**Background**

A supplier to machine builders wants a small six-axis sorting arm with a suction tool for its catalogue. Its customers bolt the arm to the bench of a sorting or packing cell and connect it to a controller in a separate cabinet. The first cell sorts hollow plastic balls, 96 mm across and about 20 g each. Later customers will fit their own tools.

**Goals**

- Payload of 4 kg, counted at the suction cup's lip.
- Reach of at least 480 mm from the vertical turning axis to the wrist centre, over at least 300 degrees of turn.
- At least 250 degrees/s at every axis.
- Repeatability within 0.05 mm.
- The arm holds its posture when power fails.
- An axis that overruns at full speed must not break the main structure or the wiring. A cheap part may be lost.
- A technician can restore the zero positions on site after changing a motor.

**Constraints**

- 1,500 arms a year. It is a middle-priced product: cost counts, but not ahead of accuracy.
- The bench has four M8 holes on a 150 mm square. The fixed base, with its sockets but without the cables' plugs, stays within 220 mm wide and 330 mm deep.
- Mass of at most 35 kg, so that two people can set it down.
- Tool face to ISO 9409-1-31.5-4-M5.
- The cabinet supplies 200 V three-phase motor power, 24 V, and air at 2 to 3.9 bar, never above 4.9 bar.
- No motor or signal cable may hang outside the arm, where trays could catch it. An air tube near the tool may.
- Dry indoor use, protection IP40.

## Design

**What 4 kg at the lip asks of each joint**

1. I set the links at 260 mm from J2 to J3 and 260 mm from J3 to J5, with J2 20 mm ahead of J1 and the J4 line 20 mm above J3. The reach is 20 + 260 + √(260² + 20²) = 541 mm. The cup's lip lies 148 mm beyond the wrist centre and 38 mm aside.

2. The worst static case is the arm stretched out level. I estimate upper arm, elbow, forearm, wrist and tool at 5, 2.3, 1.9, 1 and 0.4 kg.

| Axis | Needed, N m | Rated / peak, N m | Speed, degrees/s |
|---|---|---|---|
| J1 | acceleration only | 60 / 120 | 425 |
| J2 | 4 × 9.81 × 0.668 = 26, plus about 29 for the arm | 67 / 157 | 340 |
| J3 | 4 × 9.81 × 0.408 = 16, plus about 8 | 34 / 74 | 385 |
| J4 | about 6.5, wrist bent square | 22 / 43 | 425 |
| J5 | 4 × 9.81 × 0.153 = 6.0, about 6.5 with the tool | 7.8 / 28 | 327 |
| J6 | 4 × 9.81 × 0.038 = 1.5 | 3.3 / 8.3 | 680 |

At J1 the stretched arm has about 3.3 kg m², so 120 N m gives 36 rad/s² and full speed in about 0.2 s.

3. Repeatability calls for gears without backlash, so all six axes use sealed strain wave units with crossed roller bearings. Ratios of 50 to 100 let every motor run near 5,670 rpm at these speeds. J2's 157 N m peak passes into J1's output bearing as tilt. That bearing is therefore a wide one for 258 N m, which leaves about 100 N m for side forces.

**Keeping the motors inside the outline**

4. A 400 W motor straight behind the J2 reducer would end 176 mm from the arm's centre plane. Laid across the shoulder and joined by a belt, it stays under a cover that reaches 92 mm there. J3 and J5 follow the same scheme. J1's motor stands upright beside its axis, inside the 187 mm barrel, which leaves the axis free for wires.

5. J2, J3 and J5 are forks. A one-sided arm would be simpler, but would lose the second support and the second way through. Here the reducer sits in one cheek. In the other, a hollow trunnion carries a thin ball bearing and lets the harness through bores of 44, 34 and 19 mm. The bearing slides on the trunnion, so the reducer alone locates the link sideways.

6. J4 cannot copy this. Even a 40 mm motor beside a 16 mm cable tube needs 48 mm from the axis, and the elbow has 37 mm on each side. Below the axis, the motor would fill the harness's room. J4 is therefore a cartridge on its own axis: a frameless motor, brake and ring encoder round a hollow shaft.

**Wires through the joints**

7. An outside hose is ruled out. Loose fine-stranded PTFE wires and slim data pairs, screened as far as the elbow, run through the joints. They are clamped on each moving link as far as the forearm, before anything branches off there. Free lengths between clamps run from 350 mm over J1 to 128 mm over J5. Linings that turn with the next link keep the wires off the fast inner sleeves at J1 and J4. A rotary union on the J4 axis spares the air tube from twisting at that joint.

**Cast links and what holds them together**

8. The links are A356 gravity die castings with sand cores. Milling such hollow bodies from solid wastes most of the block. Pressure die casting cannot take sand cores, and its tools are dear for 1,500 a year. The openings that carry the cores later serve motors and hands. General walls are 4 to 10 mm. Above its J2 hub, where the front wall is thinnest, the upper arm sees about 157,000 / (86 × 4 × 90) = 5 MPa at peak torque, so the stops, not the drives, decide the local thickness.

9. Each link from J1 to J5 is centred by a pilot 4 to 7 mm deep, clocked by a dowel and held by friction. At J1, eight M5 screws at about 10 kN give 8 × 10,000 × 0.15 × 0.022 = 264 N m against 120. Steel rings under the heads at J1, J2, J3 and J5 protect the aluminium. At J4 the heads bear on the casting itself, so its six M4 screws are tightened to only about 4 kN: 6 × 4,000 × 0.15 × 0.0175 = 63 N m against 43.

**Running past the end**

10. J1, J2, J3 and J5 meet rubber within a degree beyond their ranges. At J2 the arm and load bring ½ × 2.9 × 5.9², about 50 J, and the spinning drive adds to it. Each end has two buffers of 36 × 18 × 12 mm, on 6.5 mm walls in the shoulder. Where they strike, the arm is 10 mm thick at the back and 6.5 mm at the front. I estimate 26 kN at the rear pair, still to be tested. J1 brings more, ½ × 3.3 × 7.4² or about 90 J. Its lug meets a rubber-sleeved mild steel post, which is meant to bend before a casting breaks.

11. J4 and J6 turn 270 and 360 degrees each way, more than a simple fixed stop allows. They rely on software limits.

**Finding zero again**

12. A 5 mm gauge pin passes from one link into the next at J1 to J5, and a 4 mm pin does so at J6. No measuring equipment is needed.

**Making**

- Seven castings: 1.5 mm of stock on most machined faces, then milled and painted.
- Eight PC-ABS covers: injection moulded, walls 2 or 2.5 mm, screws sunk.
- Motor plates, panel, bottom plate and clamp rings: laser-cut steel. The base cover is rolled aluminium.
- Trunnions and J4 shaft: turned from C45, journals ground for the bearings.
- Cable linings: acetal at J1, stainless tube at J4.
- Rubber: flat pads and buffers die-cut from sheet. The shaped wrist buffer is moulded.
- Bought: motors with brakes and encoders, reducers, belts, bearings, seals, connectors, ejector and cups.

**Assembly and service**

1. Press each dowel into its bare link, so that no press force goes through a reducer.
2. Fit the J1 reducer and motor from their two sides of the base and tension their belt, then add the bottom plate with the battery board, which covers the motor plate's screws.
3. Screw the shoulder down through the 56 mm hole in its saddle.
4. Slide the upper arm between its cheeks, and later the elbow between the upper arm's, then add reducer, trunnion, motor and belt.
5. Build the J4 cartridge on the bench and push it into the elbow's nose.
6. Add forearm, wrist and tool flange. Lay the harness through the open covers and clamp it.
7. Tension the other belts on plates with 3 mm of slot travel, close the covers, fit the connector panel, set the zeros and fit the tool.

For service, the J2, J3 and J5 belts are reached by taking off one cover each, and their motors' plugs by taking off the cover on the other side. With the arm off the bench, the J1 motor comes out from below. So does its belt, once the harness's lower end has been disconnected and drawn through it.

**Check against the brief**

- Payload 4 kg: met by every joint's rated torque with the load held still at the lip. The cup on the arm suits the balls, but holds 40 N against 39 N of weight and so has no reserve for moving 4 kg. For heavy goods a second cup therefore comes in the box: flat, 80 mm across, as tall as the first and made to fit the same M8 stem. Its rim reaches across the tool cone's tip, which ends 73 - 56 = 17 mm short of the lip, so the cup may be at most 12 mm deep there. By area it holds 40 × (80 / 38)² = 177 N at the vacuum that gives the first 40 N, against the 2 × 39 = 78 N that a lifted load calls for. That takes 44% of this vacuum; whether the new ejector (see Air) reaches it when the cabinet gives 2 bar is to be tested. Fast moves or a load held from the side need more than 78 N.
- Reach: met, 541 mm. Turn: met, 340 degrees.
- Speed: met, 327 degrees/s at the slowest axis.
- Repeatability: to be tested.
- Holding without power: every axis has a spring brake. J4's gives 0.4 × 80 = 32 N m against about 6.5. The others are to be tested.
- Overrun: to be tested at J1, J2, J3 and J5, where the rubber, and at J1 a bent post, is changed and the axis checked after a hit. With the suction tool on and its cup turned toward the forearm, the tool plate's corner strikes the forearm at about 116 degrees, before J5's rubber at 120.5. Whether the 3 mm plate bends there without harm to the casting is part of that test. Missed at J2 for the J1 reducer, which is not a cheap part: the blow tilts its bearing with about 26,000 × 0.072 = 1,900 N m against the permitted 258, and may damage it. The J2 axis takes a counterforce of similar size to the blow, which may dent J2's own bearings too. Damped stops with a longer stroke must replace the rubber at both ends of J2 and keep the tilt below 258 N m. They must give way over at least 50 / 258 = 0.19 rad, or 11 degrees, which costs some of J2's travel at each end; their room between saddle and arm is still to be checked. Missed at J4, where a software fault could overtwist the wires. J4 needs a rubber-faced fixed stop between elbow and forearm, which cuts its range to less than 180 degrees each way. It must clear the upper arm, and its blow is to be tested against the 63 N m that J4's screws hold. At J6 a software fault would wind up only the outside air tube.
- Zero on site: met, with the suction tool taken off, since J5's pin goes in at 115 degrees and J6's through the tool flange.
- Base: met, about 194 mm wide over the gauge pin's boss and 300 mm deep over sockets and posts.
- Mass: met, about 27 kg with the tool.
- Bench holes and tool face: met, with four 9 mm holes on a 150 mm square, and with a 40 mm pilot, a 20 mm recess, and four M5 threads and a 5 mm pin on a 31.5 mm circle.
- Power: met; all six motors are wound for 200 V three-phase, and the brakes and battery board take 24 V.
- Air: met at the upper end, 4.9 bar; the fittings and union take 10 bar and the ejector 6. Missed at the lower end: the ejector needs 2 bar, and the 4 mm tube loses some of the cabinet's 2 bar on the way. An ejector rated for less must replace it, once that loss has been worked out.
- Cables: met. The air tube runs outside from the forearm to the tool. With this tool on, the cell must limit J5 to 105 degrees each way and J6 to half a turn.
- IP40: to be tested. Sealed reducers, lip seals and sealed bearings stand behind the running gaps.
- Volume: the processes suit 1,500 a year. Cost: not costed.

I haven't yet drawn the new stops at J2 and J4 or the new ejector into the model that follows. All three hold up the arm's release. The second cup, which lies loose in the box, isn't in the model either.

design.py (build123d, millimetres) builds the pieces and their assembly, and ends with product, the parts list, where each made piece names the folder of its shop programs. Its other words: bodies: what moves as one, the first standing still; joins: how the copies of a body hold; joints: a tree, each at 0 in the pose drawn; couples: gears, screws, belts and cables; order: each copy with the way it comes from, and how far; show: about six seconds of the product at work; stands: false if it is held, hung or bolted down; mounted: what a wall, door or bench holds; part_of: the larger machine; yearly: how many are made in a year; spec: the ratings, loads, sizes and flows of such a product; drives: what moves each axis; tools: tool points with their payload; unit: two parts of one bought reducer or screw; harnesses: wires and cables with their ends, holds and runs, cut to length. Part 1 of 4:

FILE: design.py
"""Small six-axis sorting arm with a suction tool.

Each link is built in its own frame: x forward, y to the robot's left, z up, the origin on its axis.
The base stands with its connector box toward +y. Belts run on the right of J2 and J3 and on the left
of J5; the harness runs in the other cheek and crosses each of these joints through a hollow trunnion.
"""

import math
from collections import namedtuple
from functools import cache

from build123d import *


# ---- Axes
J1_SEAM = 182  # top of the base
J2_AHEAD, J2_HEIGHT = 20, 345
UPPER_ARM = 260  # J2 to J3
J4_ABOVE, J4_SEAM = 20, 130  # from J3
FOREARM = 260  # J3 to J5
FLANGE = 75  # J5 to the tool face
FRONT = -90  # the way the arm faces with J1 at zero
POSE = {"J1": 82, "J2": 2, "J3": 80, "J4": 0, "J5": 98, "J6": -19}  # from the arm stretched upright
# The shoulder's high back and the scoop in the upper arm set the backward ends of J2 and J3.
RANGE = {"J1": (-170, 170), "J2": (-80, 140), "J3": (-110, 155), "J4": (-270, 270), "J5": (-120, 120), "J6": (-360, 360)}
MASTERING = {"J1": -60, "J2": 0, "J3": 0, "J4": 0, "J5": 115, "J6": 0}  # where a gauge pin passes from one link into the next
PAYLOAD = 4  # kg

LEFT, RIGHT, UP, DOWN, AHEAD, BEHIND = (0, 1, 0), (0, -1, 0), (0, 0, 1), (0, 0, -1), (1, 0, 0), (-1, 0, 0)

# ---- General
STOCK = 1.5  # on cast faces that are machined
PRESS, JOURNAL, SLIP = 0.02, 0.015, 0.03  # an N7 bore is under size, a ground journal over (m5) or under size (g6), a pilot under size
DOWEL_PRESS, DOWEL_SUNK = 0.01, 0.5  # a dowel's N7 hole in its link is under size; it sits this much deeper than half its length
SPOT = 1  # depth of the spot face under a screw that carries a joint
SEAM = 1  # running gap between two links
LEAD_IN = 0.5
COVER_WALL, SMALL_COVER_WALL = 2.5, 2
PANEL_GAP = 0.7  # round a cover that lies flush
PITCH = {2.5: 0.45, 3: 0.5, 4: 0.7, 5: 0.8, 8: 1.25}
CLEARANCE = {2.5: 2.9, 3: 3.4, 4: 4.5, 5: 5.5, 8: 9}
HEAD = {2.5: 4.5, 3: 5.5, 4: 7, 5: 8.5, 8: 13}  # ISO 4762

# ---- Bought drive units
# Gear sets and motor frames are catalogue sizes; housings, shaft ends and sockets are made to the robot maker's order.
# A reducer's z = 0 is the face of its flange that looks toward the output.
Gear = namedtuple("Gear", "size ratio flange_d flange_t pcd screw body_d body_l out_d out_z out_pcd out_screw out_n cap_d cap_l shaft bore dowel dowel_r")
GEAR = {
    "J1": Gear(25, 80, 115, 9, 102, 4, 90, 13, 80, 21, 44, 5, 8, 70, 6, 31, 25, 6, 31),  # its wide output bearing takes 258 N m of tilt
    "J2": Gear(25, 100, 96, 6, 87, 4, 78, 27, 62, 35, 39, 5, 8, 70, 3.5, 12, 0, 6, 25),
    "J3": Gear(20, 80, 80, 6, 72, 3, 64, 24, 50, 30, 31, 4, 8, 56, 3.5, 12, 0, 4, 20.5),
    "J4": Gear(17, 80, 74, 6, 66, 3, 58, 17, 46, 23, 35, 4, 6, 50, 3, 24, 19, 4, 18.5),
    "J5": Gear(14, 100, 64, 5, 56, 3, 48, 13, 34, 18, 18, 3, 8, 42, 2.5, 6, 0, 3, 13.5),
    "J6": Gear(11, 50, 62, 6, 54, 3, 47, 9, 30, 12, 13, 3, 6, 44, 10, 5, 0, 3, 12.3),
}
GEAR_SCREWS = 8
# How deep each output sits in its link. From J1 to J5 it centres the link before the dowel reaches its hole.
PILOT = {joint: gear.out_z - gear.body_l - SEAM for joint, gear in GEAR.items()}
# A motor's z = 0 is its mounting face; stator, brake and encoder follow one another behind it.
Motor = namedtuple("Motor", "watts frame corners pilot pcd screw stator brake encoder shaft reach")
MOTOR_400 = Motor(400, 60, 80, 50, 70, 4, 64, 26, 22, 12, 18.5)
MOTOR_200 = Motor(200, 60, 80, 50, 70, 4, 48, 26, 22, 12, 18.5)
MOTOR_50 = Motor(50, 40, 53, 30, 46, 3, 36, 22, 16, 6, 14)
MOTOR_30 = Motor(30, 29, 38, 20, 33, 2.5, 34, 18, 14, 5, 9)
MOTOR = {"J1": MOTOR_400, "J2": MOTOR_400, "J3": MOTOR_200, "J5": MOTOR_50, "J6": MOTOR_30}
# start: from the motor's face to the pulley
Belt = namedtuple("Belt", "pitch teeth width motor_teeth gear_teeth start")
BELT = {"J1": Belt(5, 48, 9, 28, 28, 10.5), "J2": Belt(5, 75, 9, 28, 28, 10.5), "J3": Belt(5, 76, 9, 20, 22, 10.5), "J5": Belt(3, 80, 6, 25, 26, 8.5)}
TOOTH = {5: (0.57, 1.17, 2.0), 3: (0.38, 0.8, 1.2)}  # HTD: land inside the pitch line, back outside it, tooth height
PULLEY_WIDTH = {5: 12.5, 3: 8.5}
BELT_TAKE_UP = 3  # travel of the motor plates' slots
BEARING = {"J2": (50, 65, 7), "J3": (40, 52, 7), "J4": (25, 37, 7), "J5": (25, 37, 7)}
CLAMP_RING_T = {"J1": 1.5, "J2": 1.5, "J3": 1.5, "J5": 1}  # steel rings that spread the output screws' preload over the casting
CLIP_BAND, CLIP_WIDTH = 1, 8
POST, SHORT_POST = 20, 10  # hexagon standoffs for the J1 motor and the deep covers
MOTOR_PLATE_T, J1_PLATE_T = 4, 6

# ---- End stops and mastering
# J1, J2, J3 and J5 meet rubber within a degree beyond their ranges, far from the axis; it is changed after a hit.
STOP_PAD_D, STOP_PAD_T = 28, 5
ARM_BUFFER, ARM_BUFFER_CORNER, ARM_BUFFER_ASIDE = (36, 18, 12), 3, 31  # a pair at each end of J2, close to the cheeks and to the upper arm's flanks
WRIST_BUFFER, WRIST_BUFFER_R = (43, 34), 50.3  # between the forearm's cheeks; the wrist cap turns in its hollow
WRIST_STOP, WRIST_OVERRUN = 120.5, 124  # the wrist casting meets the buffer; the forearm is notched for the tool flange
GAUGE_D, GAUGE_DEPTH, GAUGE_SEAT = 5, 5, 8
GAUGE_BUSH = (GAUGE_D, GAUGE_SEAT, 8, 11, 2.5)  # DIN 172: bore, outside, length, head and its thickness


def centres(belt):
    """Distance between the axes of a belt's pulleys."""
    free = belt.pitch * (belt.teeth - (belt.motor_teeth + belt.gear_teeth) / 2)
    step = belt.pitch * (belt.gear_teeth - belt.motor_teeth) / math.pi
    return (free + math.sqrt(free**2 - 2 * step**2)) / 4


def polar(r, angle, centre=(0, 0)):
    return centre[0] + r * math.cos(math.radians(angle)), centre[1] + r * math.sin(math.radians(angle))


def ring(pcd, count, first=0, centre=(0, 0)):
    return [polar(pcd / 2, first + 360 * k / count, centre) for k in range(count)]


def swung(at, angle, centre=(0, 0)):
    """A point beside a level joint, as the link that has turned through the angle sees it."""
    u, v = at[0] - centre[0], at[1] - centre[1]
    return polar(math.hypot(u, v), math.degrees(math.atan2(v, u)) + angle)


def dowel_at(joint, hand=1, turn=0):
    """The dowel between a link and its reducer's output stands midway between two screws."""
    return polar(GEAR[joint].dowel_r, turn + hand * 180 / GEAR[joint].out_n)


# An outline is a row of circles (u, v, radius), anticlockwise, joined by tangents; a negative radius is a hollow.

# ---- Base
FOOT, FOOT_HEIGHT, FOOT_CLIP, FOOT_BOLTS = 179, 18, 7, 150
FOOT_PAD, FOOT_RELIEF = 38, 4
FOOT_DOWELS, FOOT_DOWEL_D = [(67, 83), (-67, -83)], 6  # for two locating pins in the bench
FLARE = [(110, 17), (90, 30)]  # radius and height: the blend from the barrel to the foot's corners
BARREL_R, BARREL_WALL = 93.5, 10  # wall
DECK, DECK_WALL = 151, 8  # seat of the J1 reducer
PAD_HALF, PAD_FACE, PAD_LOW, PAD_HIGH = 58, 96, 27, 160  # carries the connector box
BASE_COVER_SPAN, BASE_COVER_LOW, BASE_COVER_T = (131, 236), 50, 2  # degrees round the barrel; it comes off past the connector box
BASE_COVER_SCREWS = [(a, z) for a in (138, 225) for z in (62, 171)]
BOTTOM_PLATE_D, BOTTOM_PLATE_T = 177, 3
BOTTOM_SCREWS = ring(165, 6, 30)[2:] + ring(165, 6, 30)[:1]  # none behind the motor
J1_MOTOR_Y, J1_MOTOR_FACE = centres(BELT["J1"]), 118
J1_PLATE_SLOTS = [(x, y) for x in (-37, 37) for y in (-1, 13)]
J1_POSTS, J1_POST_SEAT = [(x, J1_MOTOR_Y + y) for x, y in J1_PLATE_SLOTS], J1_MOTOR_FACE + J1_PLATE_T + POST
DRAW_SCREWS, DRAW_SEAT = [(x, J1_MOTOR_FACE + J1_PLATE_T / 2) for x in (-16, 16)], 94  # they tension the J1 belt from the connector box
LUG_R = 107  # of the shoulder's two lugs and the post between them
STOP_BOSS_HALF, STOP_BOSS_BACK, STOP_BOSS_LOW, STOP_SEAT = 16, 122, 138, 169
STOP_POST_D, STOP_POST_SUNK, STOP_POST_TOP, STOP_SLEEVE = 14, 24, 203, (19, 20)  # the sleeve's diameter and length
J1_GAUGE, J1_GAUGE_FACE = polar(LUG_R, FRONT + MASTERING["J1"] + 180), 179  # on a boss of the barrel, under the lugs' way and away from the stop
BOX_HALF, BOX_WALL, BOX_SEAT = 66, 4, 7.5
BOX_STEP, BOX_SILL = 1, [(60, 41), (150, 29)]  # the sides step in below this line
BOX_OUTLINE = [(48, 28, 7), (134, 28, 7), (132, 88, 40), (154, 163, 7), (48, 163, 7)]
BOX_SCREWS = [(x, z) for x in (-44, 44) for z in (106, 148)]
BOX_WINDOW, BOX_LAND = (-50, 50, 36, 127, 8), 7  # for the wiring and the draw screws; the milled land round it lies on the base
PANEL_FOOT, PANEL_TILT, PANEL_SIZE, PANEL_T = (172, 84), 8, (128, 84), 2
PANEL_OPENING, PANEL_RIM = (-52, 52, 5, 77, 5), 6  # the panel lies on the milled rim round this
PANEL_SCREWS, PANEL_POSTS = [(-57, 76), (57, 76), (57, 9)], [(-57, 9), (-57, 33)]  # the posts take the clamp of the controller's cables
BOND_SCREWS, EARTH_SCREW = [(147, 154.5), (142, 82.5)], (130, 44)  # outside, for the cables' screens and the cell's earth lead; the stud inside
BOARD_SIZE, BOARD_AT, BOARD_T = (92, 44), (0, -35), 1.6
BOARD_HOLES = [(x, y) for x in (-42, 42) for y in (-18, 18)]
# Each encoder's cable, and the plugs on the board for J1, for the other five and for the controller
ENCODER_NETS = {joint: ["+5V", "GND", "VBAT", "SCREEN", f"{joint}_DP", f"{joint}_DN"] for joint in POSE}
ENCODER_PINS = [net for k in (0, 2, 4) for joint in list(POSE)[1:] for net in ENCODER_NETS[joint][k : k + 2]]
LINK_PINS = [net for joint in list(POSE)[::-1] for net in ENCODER_NETS[joint][4:]] + ["SCREEN", "SCREEN", "GND", "+24V"]
LINK_PLUG, ENCODER_PLUG, J1_ENCODER_PLUG, CELL_HOLDER = (27, 12), (-3, 12), (-29, 12), (-26, -11.5)  # on the board
CELL_HOLDER_HOLES = [(2.75, 6), (49.25, -6)]  # Keystone 2460
BRACKET_HOLES = [(-10, 21.5), (3, 21.5)]
BRACKET_SCREWS = [(y, -x) for x, y in BRACKET_HOLES]  # on the bottom plate, where the bracket faces the side window

# ---- Shoulder
J2_AT = (J2_AHEAD, J2_HEIGHT)
CHEEK_R = 55
# z, rear x, front x, right y, left y, fullness of the rear and of the front (2 is an ellipse)
SHOULDER_ROWS = [
    (178, -94, 94, -94, 94, 2, 2),
    (198, -94, 91, -93, 92, 2, 2.1),
    (225, -92, 76, -92, 89, 2.2, 2.9),
    (260, -88, 56.5, -92, 85, 2.6, 4.4),
    (300, -72, 59, -91, 81, 3.4, 5),
    (J2_HEIGHT, -44, J2_AHEAD + CHEEK_R, -90, 76, 4.6, 5),
]
SHOULDER_WALL, SHOULDER_FLOOR, SHOULDER_HUB = 7, 191, 92
SHOULDER_GAP = 44.5  # half the room between the cheeks
SHOULDER_SEAM, SHOULDER_PLATE = -55, 53  # faces that carry the reducer and the trunnion
SADDLE = [(-140, 306, 30), (10.5, 236, -40), (110, 232, 30), (140, 240, 30), (140, 420, 30), (-140, 420, 30)]
SADDLE_HEIGHT, SADDLE_WALL, SADDLE_HOLE = 276, 5, 56
SHOULDER_PANEL = [(-52, 210, 5), (24, 210, 5), (136, 245, -110), (22, 344, 37), (106, 230, 164)]
SHOULDER_PANEL_SCREWS = [(-47, 215, 71), (19, 215, 82), (-1, 304, 75)]  # x, z, y of the boss
SHOULDER_COVER_POST = (43, 289)
REAR_LUG, FRONT_LUG = (-LUG_R, 206, 219), (LUG_R, 184, 200)  # x of the round end's centre, low, high
J2_BELT_ANGLE = 245
J2_MOTOR_AT = polar(centres(BELT["J2"]), J2_BELT_ANGLE, J2_AT)
J2_PLATE_SLOTS = [(-20, 39), (20, 39), (-9, -39.5)]
J2_FIRST_SCREW = 230
J2_REAR_BUFFER, J2_REAR_TILT = (-52, 1.5), (4, 1.5)  # on the saddle, and height; tilted across and along to lie flat on the arm's crowned back
J2_FRONT_BUFFER, J2_FRONT_TILT = (4, -2.5), 8  # distance down the saddle's front slope, and height; it lies square to the arm
BUFFER_WALL = 6.5  # of the saddle under the buffers, and of the upper arm's front
SHOULDER_CLIP = (-1, 280)

# ---- Upper arm
J3_AT = (0, UPPER_ARM)
ARM_OUTLINE = [(0, 0, 55), (210, 115, -181), (190, 160, -161), (0, UPPER_ARM, 48), (151, 140, 230)]
ARM_HUB, ARM_SEAM, ARM_CROWN, ARM_WALL = 43, 54, 4, 5
ARM_GAP, ARM_EDGE = 42.5, 4
ARM_CROTCH = [(-130, 167.5, 30), (-26, 155, -20), (84, 101, 30), (90, 330, 30), (-130, 330, 30)]
ARM_WAIST = [(-110, -60, 20), (90, -60, 20), (90, 152, 20), (-8, 90, -20.5), (-110, 84, 20)]
ARM_COVER_RIM = [(-58.5, 101, 13), (-8, 90, 20), (11, 104, 13), (190, 160, -165), (0, UPPER_ARM, 44), (151, 140, 226)]
ARM_BELT_FACE = [(-43, 108, 8), (-8, 114, 20), (12, 107, 8), (190, 160, -170), (3, 257, 33), (166, 140, 218)]
ARM_CABLE_FACE = [(-53, 118, 8), (-12, 124, 20), (11, 118, 8), (190, 160, -170), (1, 259, 36), (156, 146, 218)]
ARM_BELT_DEPTH, ARM_CABLE_DEPTH = 35, 22
ARM_COVER_SCREWS = [(-57, 105), (15, 103)]
ARM_CABLE_SCREWS = ARM_COVER_SCREWS + [(-35, 267), (27, 237)]
J3_BELT_ANGLE = 261
J3_MOTOR_AT, J3_MOTOR_TURN = polar(centres(BELT["J3"]), J3_BELT_ANGLE, J3_AT), 40
J3_WINDOW, J3_WINDOW_CORNER = 64, 9  # the motor's window, across its corners' centres; it is longer along the belt by the take-up
J3_PLATE_SLOTS = [(30, 24), (-24, 30), (18, -36)]
J3_FIRST_SCREW = 180
J3_FRONT_PAD, J3_FRONT_BOSS = 16, 7  # distance down the crotch's front slope, and height
ARM_SCOOP = (143, 102, 120)  # a hollow in the front, where the folded forearm rolls
ARM_STRUCK, ARM_BACK_WALL = (25, 95), 10  # between these heights back and front meet the J2 buffers, and are thicker
ARM_CLIP = (-24, 176)
J2_GAUGE, J3_GAUGE, J3_GAUGE_FACE = (-20, 386), (-46, 290), ARM_SEAM - 2  # on the shoulder and on the upper arm
ARM_PAD, ARM_GAUGE_LAND = 11, 6  # the J2 bearing's pad runs on to the back wall and this far past the gauge hole, which ends blind in it

# ---- Elbow
ELBOW_OUTLINE = [(0, 0, 56), (135, -176, -150), (160, -2, 24), (160, 42, 24), (20, -6, 72)]
ELBOW_CROWN = [(0, 0), (13, 0.9), (25, 3.8), (35, 9.2), (41, 16)]  # y, and how far the outline has drawn in there
ELBOW_HALF, ELBOW_WALL, NOSE_R = 41, 4, 46.5
J4_SEAT = 100
ELBOW_PANEL = [(-6, -12, 8), (72, -12, 8), (72, 12, 8), (-6, 12, 8)]
ELBOW_PANEL_SCREWS = [(-7, 0, 51), (73, 0, 60)]  # x, y, z of the boss
ELBOW_SIDE_HOLE = (96, 34)
J3_REAR_PAD = (106, 0, 64.5)
J4_GAUGE = 125  # on top of the nose
J4_LEADS_TURN = 45  # from the top toward the right
ELBOW_CLIP, ELBOW_EARTH = (-8, 13, -26), (12, -12, 35)
UNION_D, UNION_L, UNION_X = 10, 17, 2  # the air's rotary union on the J4 axis: each half's length, and where they meet
UNION_CLIP, UNION_SHELF_T = (-9, -9.5, 24), 4.5

# ---- Forearm, from the wrist centre
FOREARM_REAR = J4_SEAM + SEAM - FOREARM
FOREARM_OUTLINE = [(-150, -26, 20), (-55, 252, 300), (0, 0, 44), (-55, -252, 300), (-150, 26, 20)]
FOREARM_LEFT, FOREARM_RIGHT, FOREARM_CROWN, FOREARM_WALL = 40, -37, 6, 4
FOREARM_GAP, FOREARM_CROTCH = 32.5, -55
CROTCH_HOLE = (-22, 22, -20, 20, 14)  # lets the key at the J4 screws
BUFFER_PLATE, BUFFER_PLATE_T = (44, 56), 2  # shuts that hole and carries the wrist buffer
BUFFER_SCREWS = [(y, z) for y in (-23.5, 23.5) for z in (-17.5, 17.5)]
FOREARM_SKIRT, FOREARM_SKIRT_D = 11, 72  # reaches into the elbow's nose and takes the J4 gauge pin
FOREARM_PAD = (-110, -98, 49)  # on top: from, to, height
FOREARM_COVER_RIM = [(-87, 0, 38), (-44, 257.5, 299), (0, 0, 38), (-44, -257.5, 299)]
FOREARM_BELT_FACE = [(-73.5, 0, 31), (-36, 266.5, 300), (1, 0, 31), (-36, -266.5, 300)]
FOREARM_CABLE_FACE = [(-80.5, 0, 31), (-40, 266.5, 300), (0, 0, 31), (-40, -266.5, 300)]
FOREARM_BELT_DEPTH, FOREARM_CABLE_DEPTH = 20, 12
FOREARM_SCREWS = [(-118, 0), (-52, 32), (-52, -32)]
J5_MOTOR_AT = (-centres(BELT["J5"]), 0)
J5_PLATE_SLOTS = [(0, 27), (0, -27)]
J5_GAUGE = (-33, -27)
GAUGE_WELL, GAUGE_WELL_WALL = (8.2, 9.6), 1.2  # a tapered sleeve in the belt cover stands on the cheek and shuts the gauge hole off from the belt
AIR_OUTLET, AIR_SEAT = (-113.5, -33.5), 26  # the fitting is sunk, to pass the upper arm
AIR_BOSS_ROOT = (-122, -37.5, 12)  # the outlet's boss runs into the web and the floor, so that the gate feeds it and it is tight
AIR_KNEE, AIR_AIM, AIR_REACH = 17, (-99, -26.5), 28  # from this y the inner port points at the right window, where key and tube come straight in
FOREARM_CLIP = (-78, -31.5)
FOREARM_WINDOW = [(-98, -19, 13.5), (-68, -16, 8), (-68, 25, 8), (-100, 21, 12)]  # on the right, with room for a finger at the air port

# ---- Wrist and tool, from the wrist centre
WRIST_HALF, WRIST_REAR, WRIST_FACE, WRIST_CAP = 31, -30, 46, 19
WRIST_CAP_SCREWS = [(0, 21), (0, -21)]
TOOL_PCD, TOOL_PILOT, TOOL_RECESS, TOOL_DOWEL = 31.5, 40, 20, 5  # ISO 9409-1-31.5-4-M5
J6_GAUGE, J6_GAUGE_D = (0, TOOL_PILOT / 2), 4  # a flute in the flange's rim, over a hole in the reducer's housing
TOOL_PLATE_T = 3
CONE_D, CONE_RIM, CONE_TIP, CONE_LENGTH = 58, 6, 14, 53
CUP_ASIDE, CUP_D, CUP_LIP, CUP_HEIGHT = 38, 38, 148, 20
EJECTOR_SIZE = (16, 26, 21)
STEM_D, SILENCER_D, SILENCER_L = 14, 17, 69
BALL_D = 96


# ======== Shapes that several pieces use


def spot(out, u, v, w):
    """The point at w along the axis of out, and at u, v on the other two axes."""
    return Vector(w, u, v) if out[0] else Vector(u, w, v) if out[1] else Vector(u, v, w)


def arcs(outline, inset=0):
    """Start, middle and end of each arc of an outline."""
    normals = []
    for (u, v, r), (u2, v2, r2) in zip(outline, outline[1:] + outline[:1]):
        normals.append(math.degrees(math.atan2(v2 - v, u2 - u) - math.acos((r - r2) / math.hypot(u2 - u, v2 - v))))
    found = []
    for (u, v, r), first, last in zip(outline, normals[-1:] + normals, normals):
        sweep_angle = (last - first) % 360 if r > 0 else -((first - last) % 360)
        found.append([polar(r - inset, first + sweep_angle * part, (u, v)) for part in (0, 0.5, 1)])
    return found


def contour(outline, out, w, inset=0):
    points = [[spot(out, u, v, w) for u, v in arc] for arc in arcs(outline, inset)]
    edges = []
    for arc, following in zip(points, points[1:] + points[:1]):
        edges += [Edge.make_three_point_arc(*arc), Edge.make_line(arc[2], following[0])]
    return Wire(edges)


def slab(outline, levels, out=LEFT, ruled=False):
    """A solid lofted through one outline at several levels: (place along the axis, inset)."""
    return Solid.make_loft([contour(outline, out, w, inset) for w, inset in levels], ruled)


def prism(outline, low, high, out=LEFT, inset=0):
    return Solid.extrude(Face(contour(outline, out, low, inset)), spot(out, 0, 0, high - low))


def crowned(low, high, crown, at, inset=0):
    """Levels of a wall that bulges in the middle, and has drawn in by crown at the distance at."""
    return [(w, inset + crown * (w / at) ** 2) for w in (low + (high - low) * k / 4 for k in range(5))]


def both_sides(levels, inset=0, narrower=0):
    squeeze = 1 - narrower / levels[-1][0]
    return [(side * w * squeeze, inset + i * squeeze) for side, half in ((-1, levels[:0:-1]), (1, levels)) for w, i in half]


def oblong(u0, u1, v0, v1, r):
    return [(u0 + r, v0 + r, r), (u1 - r, v0 + r, r), (u1 - r, v1 - r, r), (u0 + r, v1 - r, r)]


def rod(d, at, low, high, out=LEFT, top_d=None):
    plane = Plane(spot(out, *at, low), z_dir=spot(out, 0, 0, high - low))
    return Solid.make_cone(d / 2, top_d / 2, abs(high - low), plane) if top_d else Solid.make_cylinder(d / 2, abs(high - low), plane)


def block(x=(-400, 400), y=(-400, 400), z=(-400, 500)):
    return Solid.make_box(x[1] - x[0], y[1] - y[0], z[1] - z[0], Plane((x[0], y[0], z[0])))


def turned(profile):
    """A body of revolution about z, from (diameter, z) corners."""
    return Solid.revolve(Face(Wire.make_polygon([(d / 2, 0, z) for d, z in profile])), 360, Axis.Z)


ALONG_X = Rot(0, 90, 0)

# A machined feature. at: the middle of its mouth; out: the side that the tool comes from.
# face: all that stands above at within d; pocket: a milled round recess; seat: the same, bored to H7 with a lead-in;
# line: a seat that is bored from the other side, in line with the seat there; spigot: all round a boss of diameter d;
# flats: two, d apart; slot: milled along x, d wide; spot: a flat for a head; drill, ream, tap: holes; sink: a hole's lead-in.
Cut = namedtuple("Cut", "kind at out d depth length", defaults=(0, 0))
SPIGOT_ROOM = 19  # width of the face round a spigot
DRILL_POINT = math.tan(math.radians(20)) / 2  # length of a 140 degree point, in diameters
REAM_STOCK, REAM_ROOM, TAP_ROOM = 0.2, 1, 3  # on the diameter; under a reamer; pitches under a tap


def holes(kind, points, level, out, d, depth=0):
    return [Cut(kind, spot(out, u, v, level), out, d, depth) for u, v in points]


def dowel_hole(joint, level, out, depth, **clocking):
    at, d = [dowel_at(joint, **clocking)], GEAR[joint].dowel
    return holes("ream", at, level, out, d - DOWEL_PRESS, depth) + holes("sink", at, level, out, d)


def carried(place, cuts):
    """Features that are given in a frame of their own."""
    return [cut._replace(at=(place * Pos(cut.at)).position, out=tuple(round(v, 9) for v in (place * Pos(*cut.out)).position - place.position)) for cut in cuts]


def slot_corner(width):
    return min(width / 3, 10)


def cutter(cut):
    """The room that a feature takes."""
    d, depth = cut.d, cut.depth
    if cut.kind == "flats":
        return Plane(cut.at, AHEAD, cut.out).location * block((-d, d), (-d, d), (-depth, 1)).cut(block(y=(-d / 2, d / 2)))
    if cut.kind == "slot":
        return Plane(cut.at, AHEAD, cut.out).location * prism(oblong(-cut.length / 2, cut.length / 2, -d / 2, d / 2, slot_corner(d)), -depth, 2 * STOCK, UP)
    if cut.kind in ("face", "pocket", "spot"):
        side = [(d, 2 * STOCK), (d, -depth), (0, -depth)]
    elif cut.kind == "spigot":
        wide = d + 2 * SPIGOT_ROOM
        side = [(wide, STOCK), (wide, -depth), (d, -depth), (d, 0), (0, 0)]
    elif cut.kind in ("seat", "line"):
        side = [(d + 2 * LEAD_IN, 0), (d, -LEAD_IN), (d, -depth), (0, -depth)]
    elif cut.kind == "sink":
        side = [(d + 2 * LEAD_IN, 0), (0, -d / 2 - LEAD_IN)]
    elif cut.kind == "drill":
        side = [(d, STOCK), (d, -depth), (0, -depth - d * DRILL_POINT)]
    else:
        core, more = (round(d - REAM_STOCK, 1), REAM_ROOM) if cut.kind == "ream" else (d - PITCH[d], TAP_ROOM * PITCH[d])
        side = [(d, STOCK), (d, -depth), (core, -depth), (core, -depth - more), (0, -depth - more - core * DRILL_POINT)]
    return Plane(cut.at, z_dir=cut.out).location * turned([(0, side[0][1]), *side])


def machined(blank, cuts):
    with BuildPart() as piece:
        add(blank)
        for kind in ("face", "spigot", "flats", "slot", "pocket", "seat", "line", "spot", "drill", "ream", "tap", "sink"):
            if tools := [cutter(cut) for cut in cuts if cut.kind == kind]:
                add(tools, mode=Mode.SUBTRACT)
    return piece.part


def casting(skin, cores, cuts):
    """What the die forms, less the sand cores, then machined."""
    with BuildPart() as blank:
        add(skin)
        for core in cores:
            add(core, mode=Mode.SUBTRACT)
    return machined(blank.part, cuts)


# The three forked joints share one layout. The reducer goes in through one cheek and drives a web
# in the hub; a hollow trunnion goes in through the other cheek and carries the hub on a thin ball bearing.
# side: of the reducer; face, plate: where reducer and trunnion seat; hub: half the hub's width; first: angle of a flange screw
Fork = namedtuple("Fork", "side face plate gap hub web first")
FORK = {
    "J2": Fork(-1, -SHOULDER_SEAM, SHOULDER_PLATE, SHOULDER_GAP, ARM_HUB, 8, J2_FIRST_SCREW),
    "J3": Fork(-1, ARM_SEAM, ARM_SEAM, ARM_GAP, ELBOW_HALF, 6, J3_FIRST_SCREW),
    "J5": Fork(1, FOREARM_LEFT, -FOREARM_RIGHT, FOREARM_GAP, WRIST_HALF - 1, 4, 22.5),
}
TRUNNION_STEP, TRUNNION_RIM, TRUNNION_T = 4, 18, 2.5  # pilot and flange over the bearing's bore
DATUM_BORE = 8  # reamed through each hub's web with the bearing's seat, and probed for the reducer's


def trunnion_screws(joint, centre=(0, 0)):
    return ring(BEARING[joint][0] + 11.5, 4, 45 if joint == "J5" else 20, centre)


def cheek_cuts(joint, centre):
    gear, fork = GEAR[joint], FORK[joint]
    near, far = (0, fork.side, 0), (0, -fork.side, 0)
    return [
        *holes("seat", [centre], fork.side * fork.face, near, gear.body_d, fork.face - fork.gap + 0.5),
        *holes("tap", ring(gear.pcd, GEAR_SCREWS, fork.first, centre), fork.side * fork.face, near, gear.screw, fork.face - fork.gap + 2),
        *holes("line", [centre], -fork.side * fork.plate, far, BEARING[joint][0] + TRUNNION_STEP, fork.plate - fork.gap + 0.5),
        *holes("tap", trunnion_screws(joint, centre), -fork.side * fork.plate, far, 3, fork.plate - fork.gap + 2),
    ]


def clamp_ring_size(joint):
    """Bore and outside of the ring under an output's screws."""
    gear = GEAR[joint]
    return [gear.out_pcd + side * (HEAD[gear.out_screw] + 0.5) for side in (-1, 1)]


def hub_cuts(joint):
    gear, fork, (_, outer, width) = GEAR[joint], FORK[joint], BEARING[joint]
    near, far, axis = (0, fork.side, 0), (0, -fork.side, 0), [(0, 0)]
    web = fork.face - gear.out_z
    return [
        *holes("pocket", axis, fork.side * fork.hub, near, gear.body_d + 2, fork.hub - web - PILOT[joint]),
        *holes("seat", axis, fork.side * (web + PILOT[joint]), near, gear.out_d, PILOT[joint]),
        *holes("drill", ring(gear.out_pcd, gear.out_n), fork.side * web, near, CLEARANCE[gear.out_screw], fork.web + 0.5),
        *dowel_hole(joint, fork.side * web, near, fork.web + 0.5, hand=fork.side),
        *holes("pocket", axis, fork.side * (web - fork.web), far, clamp_ring_size(joint)[1] + 0.6, SPOT),
        *holes("ream", axis, fork.side * (web - fork.web + SPOT), far, DATUM_BORE, fork.web + 3),
        *holes("pocket", axis, -fork.side * fork.hub, far, outer + 4, 0.5),
        *holes("seat", axis, -fork.side * (fork.hub - 0.5), far, outer - PRESS, width),
    ]


def hub_core(joint, reach):
    """Cores the hub for the reducer's body and for its output."""
    gear, fork = GEAR[joint], FORK[joint]
    floor, body, output = fork.face - gear.out_z + STOCK, gear.body_d - 1, gear.out_d - 2 * STOCK
    return Rot(-90 * fork.side, 0, 0) * turned([(0, floor), (output, floor), (output, floor + PILOT[joint]), (body, floor + PILOT[joint]), (body, reach), (0, reach)])


def on_slope(outline, k, along, height=0):
    """A place on the straight that follows circle k of a gap's outline, with z into the gap."""
    (_, _, start), (end, _, _) = arcs(outline)[k : k + 2]
    start, run = spot(LEFT, *start, 0), (spot(LEFT, *end, 0) - spot(LEFT, *start, 0)).normalized()
    return Plane(start, run, run.cross(Vector(LEFT))).location * Pos(along, 0, height)


def pad_boss(place, height):
    return place * rod(STOP_PAD_D + 2, (0, 0), 0, -height - 4, UP, STOP_PAD_D + 5)


def screw_well(at, out, seat, wall, screw):
    """The recess for a cover's screw with its hole, and the cup round them that stands on the seat."""
    way, d = sum(out), HEAD[screw] + 0.9
    recess = turned([(0, -0.5), (CLEARANCE[screw], -0.5), (CLEARANCE[screw] + 0.1, wall), (d, wall), (d + 1.4, wall + 40), (0, wall + 40)])
    return Plane(spot(out, *at, seat), z_dir=out).location * recess, rod(d + 3, at, seat, seat + 40 * way, out, d + 4.4)


def dish(rim, face, out, seam, depth, wall, screws):
    """Outside and room of a cover that rises from its rim and rolls over into a flat face. screws: (u, v, level of the seat)."""

    def shape(low, high, rim_inset, face_inset):
        sections = []
        for rise, draw in ((0, 0), (0.36, 0.09), (0.65, 0.29), (0.86, 0.59), (1, 1)):
            outline = [tuple(a + (b - a) * draw for a, b in zip(*pair)) for pair in zip(rim, face)]
            sections.append(contour(outline, out, seam + sum(out) * (low + (high - low) * rise), rim_inset + (face_inset - rim_inset) * draw))
        return Solid.make_loft(sections)

    recesses, cups = zip(*[screw_well((u, v), out, seat, wall, 3) for u, v, seat in screws])
    return shape(0, depth, 0, 0).cut(*recesses), shape(-0.5, depth - wall, wall, 0.4 * wall).cut(*cups)


def shell(outside, room, outline=None):
    with BuildPart() as cover:
        add(outside)
        if outline:
            add(outline, mode=Mode.INTERSECT)
        add(room, mode=Mode.SUBTRACT)
    return cover.part


# ======== Base


def flare(gap=0):
    (wide, low), (narrow, high) = FLARE
    return rod(2 * wide, (0, 0), low + gap, high + gap, UP, 2 * narrow)


def base_skin():
    half = FOOT / 2
    with BuildPart() as skin:
        # The foot's faces lean 1 degree from the parting
        with BuildSketch() as foot:
            side = [(half - FOOT_CLIP, half), (half, half - FOOT_CLIP), (half, FOOT_CLIP - half), (half - FOOT_CLIP, -half), (0, -half - 1.6)]
            Polygon(*side[::-1], *[(-x, -y) for x, y in side[::-1]], align=None)
        extrude(amount=FOOT_HEIGHT + 3)
        with BuildSketch(Plane.XZ):
            Polygon((-half, 0), (half, 0), (half, FOOT_HEIGHT + 0.4), (0, FOOT_HEIGHT + 2.2), (-half, FOOT_HEIGHT + 0.4), align=None)
        extrude(amount=FOOT, both=True, mode=Mode.INTERSECT)
        with BuildSketch(Plane.YZ):
            with BuildLine():
                Polyline((half - 1, 16), (0, 16), (0, J1_SEAM + STOCK), (BARREL_R, J1_SEAM + STOCK), (BARREL_R, 46))
                TangentArc((BARREL_R, 46), (half - 1, 16), tangent=(0, -1))
            make_face()
        revolve(axis=Axis.Z)
        add(slab(oblong(40, PAD_FACE + STOCK + 1, PAD_LOW, PAD_HIGH, 3), [(-PAD_HALF, 1.2), (0, 0), (PAD_HALF, 1.2)], AHEAD, True))
        add(flare() & Solid.extrude(foot.face(), (0, 0, FLARE[1][1])))
        boss = oblong(BARREL_R - 9, STOP_BOSS_BACK + STOCK, STOP_BOSS_LOW, STOP_SEAT + STOCK, 3)
        add(slab(boss, [(-STOP_BOSS_HALF, 0.5), (0, 0), (STOP_BOSS_HALF, 0.5)], AHEAD, True))
        x, y = J1_GAUGE
        add(slab(oblong(y - 8, y + 8, J1_GAUGE_FACE - 10, J1_GAUGE_FACE + SPOT, 2), [(x - 26, -0.6), (x + 6, 0), (x + 8, 1.5)], AHEAD, True))
        # The cover lies flush in a rebate.
        rear, front = [polar(BARREL_R + PANEL_GAP, angle)[1] for angle in BASE_COVER_SPAN]
        with BuildSketch(Plane.XY.offset(BASE_COVER_LOW - 1.2)):
            Polygon((-40, front), (-40, rear), (-110, rear + 3), (-110, front - 3), align=None)
            Circle(BARREL_R - BASE_COVER_T, mode=Mode.SUBTRACT)
        extrude(amount=J1_SEAM, mode=Mode.SUBTRACT)
    return skin.part


def base_cores():
    """The drive room with its three openings, and the well above the deck."""
    inside, under = 2 * (BARREL_R - BARREL_WALL), DECK - DECK_WALL
    relief = FOOT / 2 - FOOT_PAD
    with BuildPart() as room:
        add(turned([(0, -10), (152, -10), (152, 16), (inside, 44), (inside, under - 4), (inside - 8, under), (0, under)]))
        add(prism([(-37, 20, 9), (37, 20, 9), (37, 65, 9), (26, 77, 7), (-26, 77, 7), (-37, 65, 9)], -10, under - 6, UP))
        add(prism(oblong(-48, 48, 39, 94, 9), 60, PAD_FACE + 15))
        add(prism(oblong(-52, 52, 56, 134, 8), -110, -50, AHEAD))
        add([block((-relief, relief), (-100, 100), (-10, FOOT_RELIEF - STOCK)), block((-100, 100), (-relief, relief), (-10, FOOT_RELIEF - STOCK))])
    well = turned([(0, under - 1), (67, under - 1), (67, DECK + STOCK), (inside - 8, DECK + STOCK), (inside, DECK + 6), (inside, J1_SEAM + 12), (0, J1_SEAM + 12)])
    seats = [rod(18, at, FOOT_HEIGHT, FLARE[1][1], UP, 24) for at in FOOT_HOLES]
    return [room.part, well, *seats]


def land_cut(out, length):
    """The flat on which box and base meet."""
    low, high = BOX_WINDOW[2:4]
    return Cut("slot", Vector(0, PAD_FACE + out[1] * STOCK, (low + high) / 2), out, high - low + 2 * (BOX_LAND + 2), STOCK, length)


FOOT_HOLES = ring(FOOT_BOLTS * math.sqrt(2), 4, 45)
BASE_CUTS = [
    *holes("face", [(0, 0)], 0, DOWN, 250),
    *holes("pocket", [(0, 0)], FOOT_RELIEF - STOCK, DOWN, 186, STOCK),
    *holes("drill", FOOT_HOLES, 0, DOWN, CLEARANCE[8], FOOT_HEIGHT + 2),
    *holes("ream", FOOT_DOWELS, 0, DOWN, FOOT_DOWEL_D, 10),
    *holes("tap", BOTTOM_SCREWS, FOOT_RELIEF, DOWN, 3, 7),
    *holes("face", [(0, 0)], J1_SEAM, UP, 190),
    *holes("pocket", [(0, 0)], DECK + STOCK, UP, GEAR["J1"].flange_d + 2, STOCK),
    *holes("seat", [(0, 0)], DECK, UP, GEAR["J1"].cap_d, DECK_WALL + 0.5),
    *holes("tap", ring(GEAR["J1"].pcd, GEAR_SCREWS, 22.5), DECK, UP, 4, DECK_WALL + 2),
    *holes("tap", J1_POSTS, DECK + STOCK, UP, 4, DECK_WALL + 4.5),
    *holes("spot", J1_POSTS, J1_POST_SEAT - SPOT, DOWN, 12, SPOT),
    *holes("pocket", [(0, LUG_R)], STOP_SEAT + STOCK, UP, STOP_SLEEVE[0] + 2, STOCK),
    *holes("ream", [(0, LUG_R)], STOP_SEAT, UP, STOP_POST_D - PRESS, STOP_POST_SUNK + 1),
    *holes("spot", [J1_GAUGE], J1_GAUGE_FACE + SPOT, UP, GAUGE_BUSH[3] + 1, SPOT),
    *holes("ream", [J1_GAUGE], J1_GAUGE_FACE, UP, GAUGE_SEAT, 11.5),
    land_cut(LEFT, 2 * PAD_HALF + 20),
    *holes("face", [(0, (STOP_BOSS_LOW + STOP_SEAT) / 2)], STOP_BOSS_BACK, LEFT, 50),
    *holes("pocket", BOX_SCREWS, PAD_FACE + STOCK, LEFT, 19, STOCK),
    *holes("tap", BOX_SCREWS, PAD_FACE, LEFT, 4, 10),
    *holes("spot", DRAW_SCREWS, PAD_FACE, LEFT, HEAD[3] + 1.5, PAD_FACE - DRAW_SEAT),
    *holes("drill", DRAW_SCREWS, DRAW_SEAT, LEFT, CLEARANCE[3], 11),
]
BASE_SIDE_CUTS = [Cut("tap", Vector(*polar(BARREL_R - BASE_COVER_T, a), z), (*polar(1, a), 0), 4, 11) for a, z in BASE_COVER_SCREWS]


def make_base():
    return casting(base_skin(), base_cores(), BASE_CUTS + BASE_SIDE_CUTS)


# The panel's own frame: x across, y up its slope, z into the box.
PANEL = Pos(0, *PANEL_FOOT) * Rot(90 + PANEL_TILT, 0, 0)


def connector_box_skin():
    with BuildPart() as skin:
        add(slab(BOX_OUTLINE, [(-BOX_HALF, 3), (2 - BOX_HALF, 1.3), (0, 0), (BOX_HALF - 2, 1.3), (BOX_HALF, 3)], AHEAD, True))
        add(block(y=(0, 72)), mode=Mode.SUBTRACT)
        with BuildSketch(Plane.YZ.offset(-BOX_HALF), Plane.YZ.offset(BOX_HALF)):
            Polygon(*[(y, 0) for y, _ in BOX_SILL], *BOX_SILL[::-1], align=None)
        extrude(amount=BOX_STEP, both=True, mode=Mode.SUBTRACT)
    return skin.part


def connector_box_cores():
    """Skirts hug the barrel. The wall behind them bolts to the base and runs round the stop's boss, which stays outside the wiring's room."""
    inside, back = BOX_HALF - BOX_WALL, PAD_FACE + BOX_SEAT
    front, floor = back - BOX_WALL, STOP_BOSS_LOW - SEAM
    niche = oblong(-STOP_BOSS_HALF - SEAM, STOP_BOSS_HALF + SEAM, BARREL_R - 10, STOP_BOSS_BACK + SEAM, 1.5)
    with BuildPart() as room:
        add(prism(BOX_OUTLINE, -inside, inside, AHEAD, BOX_WALL + 1))
        add(block(y=(front, back)), mode=Mode.SUBTRACT)
        add(prism(oblong(*BOX_WINDOW), PAD_FACE - STOCK, back, inset=-BOX_LAND), mode=Mode.SUBTRACT)
        add(prism(niche, floor - BOX_WALL, J1_SEAM, UP, -BOX_WALL) & block(y=(front, 200)), mode=Mode.SUBTRACT)
        add(PANEL * block(z=(0, PANEL_T + PANEL_RIM)), mode=Mode.SUBTRACT)
        add([prism(oblong(*BOX_WINDOW), 90, 110), prism(niche, floor, J1_SEAM, UP), PANEL * prism(oblong(*PANEL_OPENING), -15, 10, UP)])
        add([rod(16, at, back, PAD_FACE - STOCK) for at in BOX_SCREWS] + [rod(10, at, -BOX_HALF, 5 - inside, AHEAD) for at in BOND_SCREWS], mode=Mode.SUBTRACT)
        add([rod(2 * BARREL_R + 2, (0, 0), 10, 180, UP), flare(1.5) & block(y=(0, FOOT / 2 + 3))])
    return [room.part]


BOND_SEAT = STOCK - BOX_HALF  # bare metal
CONNECTOR_BOX_CUTS = [
    land_cut(RIGHT, 2 * (BOX_HALF - BOX_WALL - 2)),
    *holes("pocket", BOX_SCREWS[1::2], PAD_FACE - STOCK, RIGHT, 20, STOCK),
    *holes("drill", BOX_SCREWS, PAD_FACE, RIGHT, CLEARANCE[4], BOX_SEAT + 1),
    *holes("pocket", [*BOND_SCREWS, EARTH_SCREW], -BOX_HALF, BEHIND, 9, STOCK),
    *holes("drill", [EARTH_SCREW], BOND_SEAT, BEHIND, CLEARANCE[4], BOX_WALL),
    *holes("tap", BOND_SCREWS, BOND_SEAT, BEHIND, 4, 9),
]
PANEL_SEAT_CUTS = carried(PANEL, holes("face", [(0, PANEL_SIZE[1] / 2)], PANEL_T, DOWN, 180) + holes("tap", PANEL_SCREWS + PANEL_POSTS, PANEL_T, DOWN, 4, PANEL_RIM + 1.5))


def make_connector_box():
    return casting(connector_box_skin(), connector_box_cores(), CONNECTOR_BOX_CUTS + PANEL_SEAT_CUTS)


# ======== Shoulder


@cache
def shoulder_body(wall=0):
    """The shoulder's skin with its covers on, or the room that a wall of this thickness leaves inside it."""
    rows = []
    for k, (a, b) in enumerate(zip(SHOULDER_ROWS, SHOULDER_ROWS[1:])):
        before = SHOULDER_ROWS[k - 1] if k else [2 * p - q for p, q in zip(a, b)]
        after = SHOULDER_ROWS[k + 2] if k + 2 < len(SHOULDER_ROWS) else [2 * q - p if i != 2 else p - 8 for i, (p, q) in enumerate(zip(a, b))]
        rows += [a, [(9 * (p + q) - o - r) / 16 for o, p, q, r in zip(before, a, b, after)]]
    _, rear, _, right, left, n_rear, n_front = SHOULDER_ROWS[-1]
    rows = [(z, x0 + 1.15 * wall, x1 - 1.1 * wall, y0 + wall, y1 - wall, a, b) for z, x0, x1, y0, y1, a, b in rows]
    for angle in (0, 18, 36, 52, 66, 77, 84):  # over the top of the cheeks
        half, rise = polar(CHEEK_R - wall, angle)
        narrow = (1 - math.sin(math.radians(angle)) ** n_front) ** (1 / n_front)
        flank = (J2_AHEAD - CHEEK_R - rear) * max(1 - angle / 36, 0) ** 2
        rows.append((J2_HEIGHT + rise, J2_AHEAD - half - flank, J2_AHEAD + half, (right + wall) * narrow, (left - wall) * narrow, n_rear - angle / 40, n_front - angle / 34))
    sections = []
    for z, x0, x1, y0, y1, n_rear, n_front in rows:
        points = []
        for c, s in ring(2, 32):
            n = n_front if c > 0 else n_rear
            r = (abs(c) ** n + abs(s) ** n) ** (-1 / n)
            points.append(Vector((x0 + x1) / 2 + r * c * (x1 - x0) / 2, r * abs(s) * (y1 if s > 0 else y0), z))
        sections.append(Wire([Edge.make_spline(points, periodic=True, parameters=list(range(33)))]))
    return Solid.make_loft(sections)


def shoulder_skin():
    with BuildPart() as skin:
        add(shoulder_body())
        add(block(y=(SHOULDER_SEAM - STOCK, 200), z=(J1_SEAM + SEAM, 500)), mode=Mode.INTERSECT)
        for x, low, high in (REAR_LUG, FRONT_LUG):
            lug = prism([(x, 0, 8), (math.copysign(80, x), 0, 11)], low, high, UP)
            add(lug.fillet(2, lug.faces().sort_by(Axis.Z)[-1].edges()))
        add(slab([(*J2_GAUGE, 7.5), (J2_GAUGE[0] + 14, J2_GAUGE[1] - 14, 11)], [(0, -1), (SHOULDER_PLATE + SPOT, 0.3)]))
    return skin.part

J2_BUFFERS = [
    *[Pos(J2_REAR_BUFFER[0], side * ARM_BUFFER_ASIDE, SADDLE_HEIGHT + J2_REAR_BUFFER[1]) * Rot(side * J2_REAR_TILT[0], -J2_REAR_TILT[1], 0) for side in (-1, 1)],
    *[on_slope(SADDLE, 1, *J2_FRONT_BUFFER) * Rot(0, -J2_FRONT_TILT, 0) * Pos(0, side * ARM_BUFFER_ASIDE) for side in (-1, 1)],
]


def shoulder_cores():
    length, width, _ = [size / 2 + 0.5 for size in ARM_BUFFER]
    seat = oblong(-length, length, -width, width, ARM_BUFFER_CORNER)
    with BuildPart() as room:
        add(shoulder_body(SHOULDER_WALL))
        add(block(y=(SHOULDER_SEAM + 8, 200), z=(SHOULDER_FLOOR, 500)), mode=Mode.INTERSECT)
        add(prism(SHOULDER_PANEL, SHOULDER_PLATE + 3, 110, inset=-PANEL_GAP))
        add(prism(SADDLE, -70, SHOULDER_PLATE + STOCK, inset=-SADDLE_WALL), mode=Mode.SUBTRACT)
        add(block((-100, -SADDLE_HOLE / 2 + 8), (SHOULDER_SEAM, SHOULDER_PLATE + STOCK), (SADDLE_HEIGHT - BUFFER_WALL, SADDLE_HEIGHT)), mode=Mode.SUBTRACT)
        add([place * prism(seat, -BUFFER_WALL, 0, UP, -8) for place in J2_BUFFERS[2:]], mode=Mode.SUBTRACT)
        for x, z, y in SHOULDER_PANEL_SCREWS[:2]:
            add(prism([(x, z, 5), (x * 0.9, SHOULDER_FLOOR - 2, 7)], y - 13, y + STOCK), mode=Mode.SUBTRACT)
        add(rod(12, SHOULDER_PANEL_SCREWS[2][:2], SHOULDER_PLATE, SHOULDER_PANEL_SCREWS[2][2] + STOCK, top_d=10), mode=Mode.SUBTRACT)
        x, z = J2_MOTOR_AT
        add(prism(oblong(x - 32.5, x + 32.5, z - 33.5, z + 33.5, 7), -70, -40))
        add([rod(SADDLE_HOLE - 2 * STOCK, (0, 0), 255, SADDLE_HEIGHT + 5, UP), rod(J1_TUBE_HEAD - 2 * STOCK, (0, 0), 170, 195, UP)])
        add([rod(BEARING["J2"][0] + 1, J2_AT, 40, 60), rod(GEAR["J1"].out_d - 2 * STOCK, (0, 0), 170, J1_OUTPUT - STOCK, UP)])
    with BuildPart() as gap:
        add(prism(SADDLE, -SHOULDER_GAP, SHOULDER_GAP))
        fillet(gap.faces().filter_by(Axis.Y).edges(), ARM_EDGE)
        add(rod(GEAR["J2"].body_d - 2 * STOCK, J2_AT, -70, 0))
        add([place * slab(seat, [(-4, -7), (0, -1.5)], UP) for place in J2_BUFFERS[:2]], mode=Mode.SUBTRACT)
        add([place * prism(seat, 0, ARM_BUFFER[2], UP) for place in J2_BUFFERS[2:]])
    return [room.part, gap.part]


J1_OUTPUT = DECK + GEAR["J1"].flange_t + GEAR["J1"].out_z
J1_HUB_FACE = J1_OUTPUT - PILOT["J1"]
J1_TUBE_HEAD, J1_TUBE_COLLAR, J1_TUBE_COLLAR_T = 27, 34, 2
SHOULDER_CUTS = [
    *holes("face", [(0, 290)], SHOULDER_SEAM, RIGHT, 280),
    *cheek_cuts("J2", J2_AT),
    *holes("tap", [(J2_MOTOR_AT[0] + u, J2_MOTOR_AT[1] + v) for u, v in J2_PLATE_SLOTS] + [SHOULDER_COVER_POST], SHOULDER_SEAM, RIGHT, 4, 12.5),
    *holes("pocket", [J2_AT], SHOULDER_PLATE + 8, LEFT, BEARING["J2"][0] + TRUNNION_RIM + 1, 8),
    *holes("spot", [J2_GAUGE], SHOULDER_PLATE + SPOT, LEFT, GAUGE_BUSH[3] + 1, SPOT),
    *holes("ream", [J2_GAUGE], SHOULDER_PLATE, LEFT, GAUGE_SEAT, SHOULDER_PLATE - SHOULDER_GAP + 1),
    *holes("tap", [SHOULDER_CLIP], SHOULDER_PLATE + STOCK, LEFT, 3, 7),
    *[cut for x, z, seat in SHOULDER_PANEL_SCREWS for cut in holes("pocket", [(x, z)], seat + STOCK, LEFT, 13, STOCK) + holes("tap", [(x, z)], seat, LEFT, 4, 9)],
    *holes("pocket", [(0, 0)], J1_HUB_FACE - STOCK, DOWN, SHOULDER_HUB + 4, STOCK),
    *holes("seat", [(0, 0)], J1_HUB_FACE, DOWN, GEAR["J1"].out_d, PILOT["J1"]),
    *holes("pocket", [(0, 0)], J1_OUTPUT, DOWN, J1_TUBE_COLLAR + 1, J1_TUBE_COLLAR_T + 0.1),
    *holes("seat", [(0, 0)], J1_OUTPUT + J1_TUBE_COLLAR_T + 0.1, DOWN, J1_TUBE_HEAD, 9),
    *holes("drill", ring(GEAR["J1"].out_pcd, GEAR["J1"].out_n), J1_OUTPUT, DOWN, CLEARANCE[5], 11),
    *dowel_hole("J1", J1_OUTPUT, DOWN, 11),
    *holes("pocket", [(0, 0)], SADDLE_HEIGHT, UP, SADDLE_HOLE, 10.5),  # for the sealing end cap
    *holes("pocket", [(0, 0)], SHOULDER_FLOOR, UP, clamp_ring_size("J1")[1] + 0.6, SPOT),
    *holes("spot", [(-LUG_R, 0)], REAR_LUG[1], DOWN, GAUGE_BUSH[3] + 1, SPOT),
    *holes("ream", [(-LUG_R, 0)], REAR_LUG[1] + SPOT, DOWN, GAUGE_SEAT, 13),
]


def shoulder_hub():
    """The boss that sits on the J1 output."""
    return rod(SHOULDER_HUB, (0, 0), J1_SEAM + 3, J1_HUB_FACE - STOCK, UP, SHOULDER_HUB - 3)


def make_shoulder():
    return casting([shoulder_skin(), shoulder_hub()], shoulder_cores(), SHOULDER_CUTS)


SHOULDER_COVER_SCREWS = [
    (*polar(GEAR["J2"].pcd / 2, J2_FIRST_SCREW, J2_AT), SHOULDER_SEAM - GEAR["J2"].flange_t - POST),
    (J2_MOTOR_AT[0] + J2_PLATE_SLOTS[2][0], J2_MOTOR_AT[1] + J2_PLATE_SLOTS[2][1], SHOULDER_SEAM - MOTOR_PLATE_T - POST),
    (*SHOULDER_COVER_POST, SHOULDER_SEAM - POST),
]


def shoulder_belt_cover_forms():
    sill = Pos(0, SHOULDER_SEAM, J1_SEAM + SEAM) * Rot(-1, 0, 0)
    recesses, cups = zip(*[screw_well((x, z), RIGHT, seat, COVER_WALL, 4) for x, z, seat in SHOULDER_COVER_SCREWS])
    with BuildPart() as outside:
        add(shoulder_body())
        add([block(y=(SHOULDER_SEAM, 200)), sill * block(z=(-50, 0)), *recesses], mode=Mode.SUBTRACT)
    with BuildPart() as room:
        add(shoulder_body(COVER_WALL))
        add([block(y=(SHOULDER_SEAM + 0.5, 200)), sill * block(z=(-50, COVER_WALL)), *cups], mode=Mode.SUBTRACT)
    return outside.part, room.part


def make_shoulder_belt_cover():
    return shell(*shoulder_belt_cover_forms())


def shoulder_cable_cover_forms():
    recesses, cups = zip(*[screw_well((x, z), LEFT, seat, COVER_WALL, 4) for x, z, seat in SHOULDER_PANEL_SCREWS])
    return shoulder_body().cut(*recesses), shoulder_body(COVER_WALL).cut(*cups), slab(SHOULDER_PANEL, [(55, 0.3), (100, -0.3)])


def make_shoulder_cable_cover():
    return shell(*shoulder_cable_cover_forms())


# ======== Upper arm


def upper_arm_skin():
    wide = ARM_SEAM + STOCK
    with BuildPart() as skin:
        add(slab(ARM_OUTLINE, crowned(-wide, wide, ARM_CROWN, ARM_SEAM)))
        add([slab(ARM_WAIST, [(side * ARM_HUB, -0.3), (side * (wide + 1), -0.7)]) for side in (-1, 1)], mode=Mode.SUBTRACT)
        flanks = [face for face in skin.faces().filter_by(Axis.Y) if abs(face.center().Y) < ARM_SEAM]
        fillet([edge for face in flanks for edge in face.edges() if edge.center().Z < 60], ARM_EDGE)
        add(slab([(*J3_GAUGE, 7.5), (J3_GAUGE[0] + 18, J3_GAUGE[1] - 12, 12)], [(0, -1), (J3_GAUGE_FACE + SPOT, 0.3)]))
    return skin.part


def arm_crotch(wall=0):
    return slab(ARM_CROTCH, both_sides([(0, 0), (14, 0.5), (27, 2.2), (37, 5.6), (ARM_GAP, 10)], -wall, -wall))


def arm_scoop(wall=0):
    *centre, r = ARM_SCOOP
    return rod(2 * (r + wall), centre, -70, 70)


J3_PADS = [Pos(*J3_REAR_PAD), on_slope(ARM_CROTCH, 1, J3_FRONT_PAD, J3_FRONT_BOSS)]  # on the elbow and on the upper arm
ARM_GAUGE = swung(J2_GAUGE, MASTERING["J2"], J2_AT)


def upper_arm_cores():
    gear, fork = GEAR["J2"], FORK["J2"]
    web = gear.out_z - fork.face
    x, z = J3_MOTOR_AT
    top, rear, bottom, front = ring(J3_WINDOW, 4, 45 + J3_MOTOR_TURN, J3_MOTOR_AT)
    halves = {-1: (front, top, rear), 1: (rear, bottom, front)}
    window = [(*polar(end * BELT_TAKE_UP / 2, J3_BELT_ANGLE, at), J3_WINDOW_CORNER) for end, corners in halves.items() for at in corners]
    with BuildPart() as room:
        add(slab(ARM_OUTLINE, crowned(ARM_WALL - ARM_HUB, ARM_HUB - ARM_WALL, ARM_CROWN, ARM_SEAM, ARM_WALL)))
        add(prism(ARM_COVER_RIM, 7 - ARM_SEAM, ARM_SEAM - 7, inset=ARM_WALL + 1))
        add([arm_crotch(ARM_WALL), arm_scoop(ARM_WALL - 1), block(z=(190, 400))], mode=Mode.SUBTRACT)
        lining = prism(ARM_OUTLINE, -60, 60, inset=ARM_BACK_WALL + ARM_CROWN / 2)
        add([block((-100, -30), (-ARM_HUB, ARM_HUB), ARM_STRUCK).cut(lining), arm_scoop(BUFFER_WALL) & block(y=(-ARM_HUB, ARM_HUB), z=ARM_STRUCK)], mode=Mode.SUBTRACT)
        add([rod(106, (0, 0), -50, web + fork.web), rod(106, (0, 0), ARM_HUB - ARM_PAD, 50)], mode=Mode.SUBTRACT)
        add(block((-100, 0), (ARM_HUB - ARM_PAD, 50), (0, ARM_GAUGE[1] + ARM_GAUGE_LAND)), mode=Mode.SUBTRACT)
        add([rod(11, at, side * 40, side * 60) for at in ARM_COVER_SCREWS for side in (-1, 1)], mode=Mode.SUBTRACT)
        add(prism(window, -70, -30))
        add(prism([(x - 18, z - 22, 9), (x + 16, z - 32, 9), (x + 25, z - 1, 9), (x + 1, z + 28, 9), (x - 18, z + 28, 9)], 36, 70))
        add(rod(BEARING["J2"][1] - 4, (0, 0), 20, 60))
    with BuildPart() as gap:
        add(arm_crotch())
        add([rod(GEAR["J3"].body_d - 2 * STOCK, J3_AT, -70, 0), rod(BEARING["J3"][0] + 1, J3_AT, 0, 70)])
        add(pad_boss(J3_PADS[1], J3_FRONT_BOSS), mode=Mode.SUBTRACT)
    return [room.part, gap.part, hub_core("J2", 70), arm_scoop()]


SEAL = {"J2": (78, 88, 5), "J3": (64, 74, 5)}  # lip seals that run on the reducers' bodies
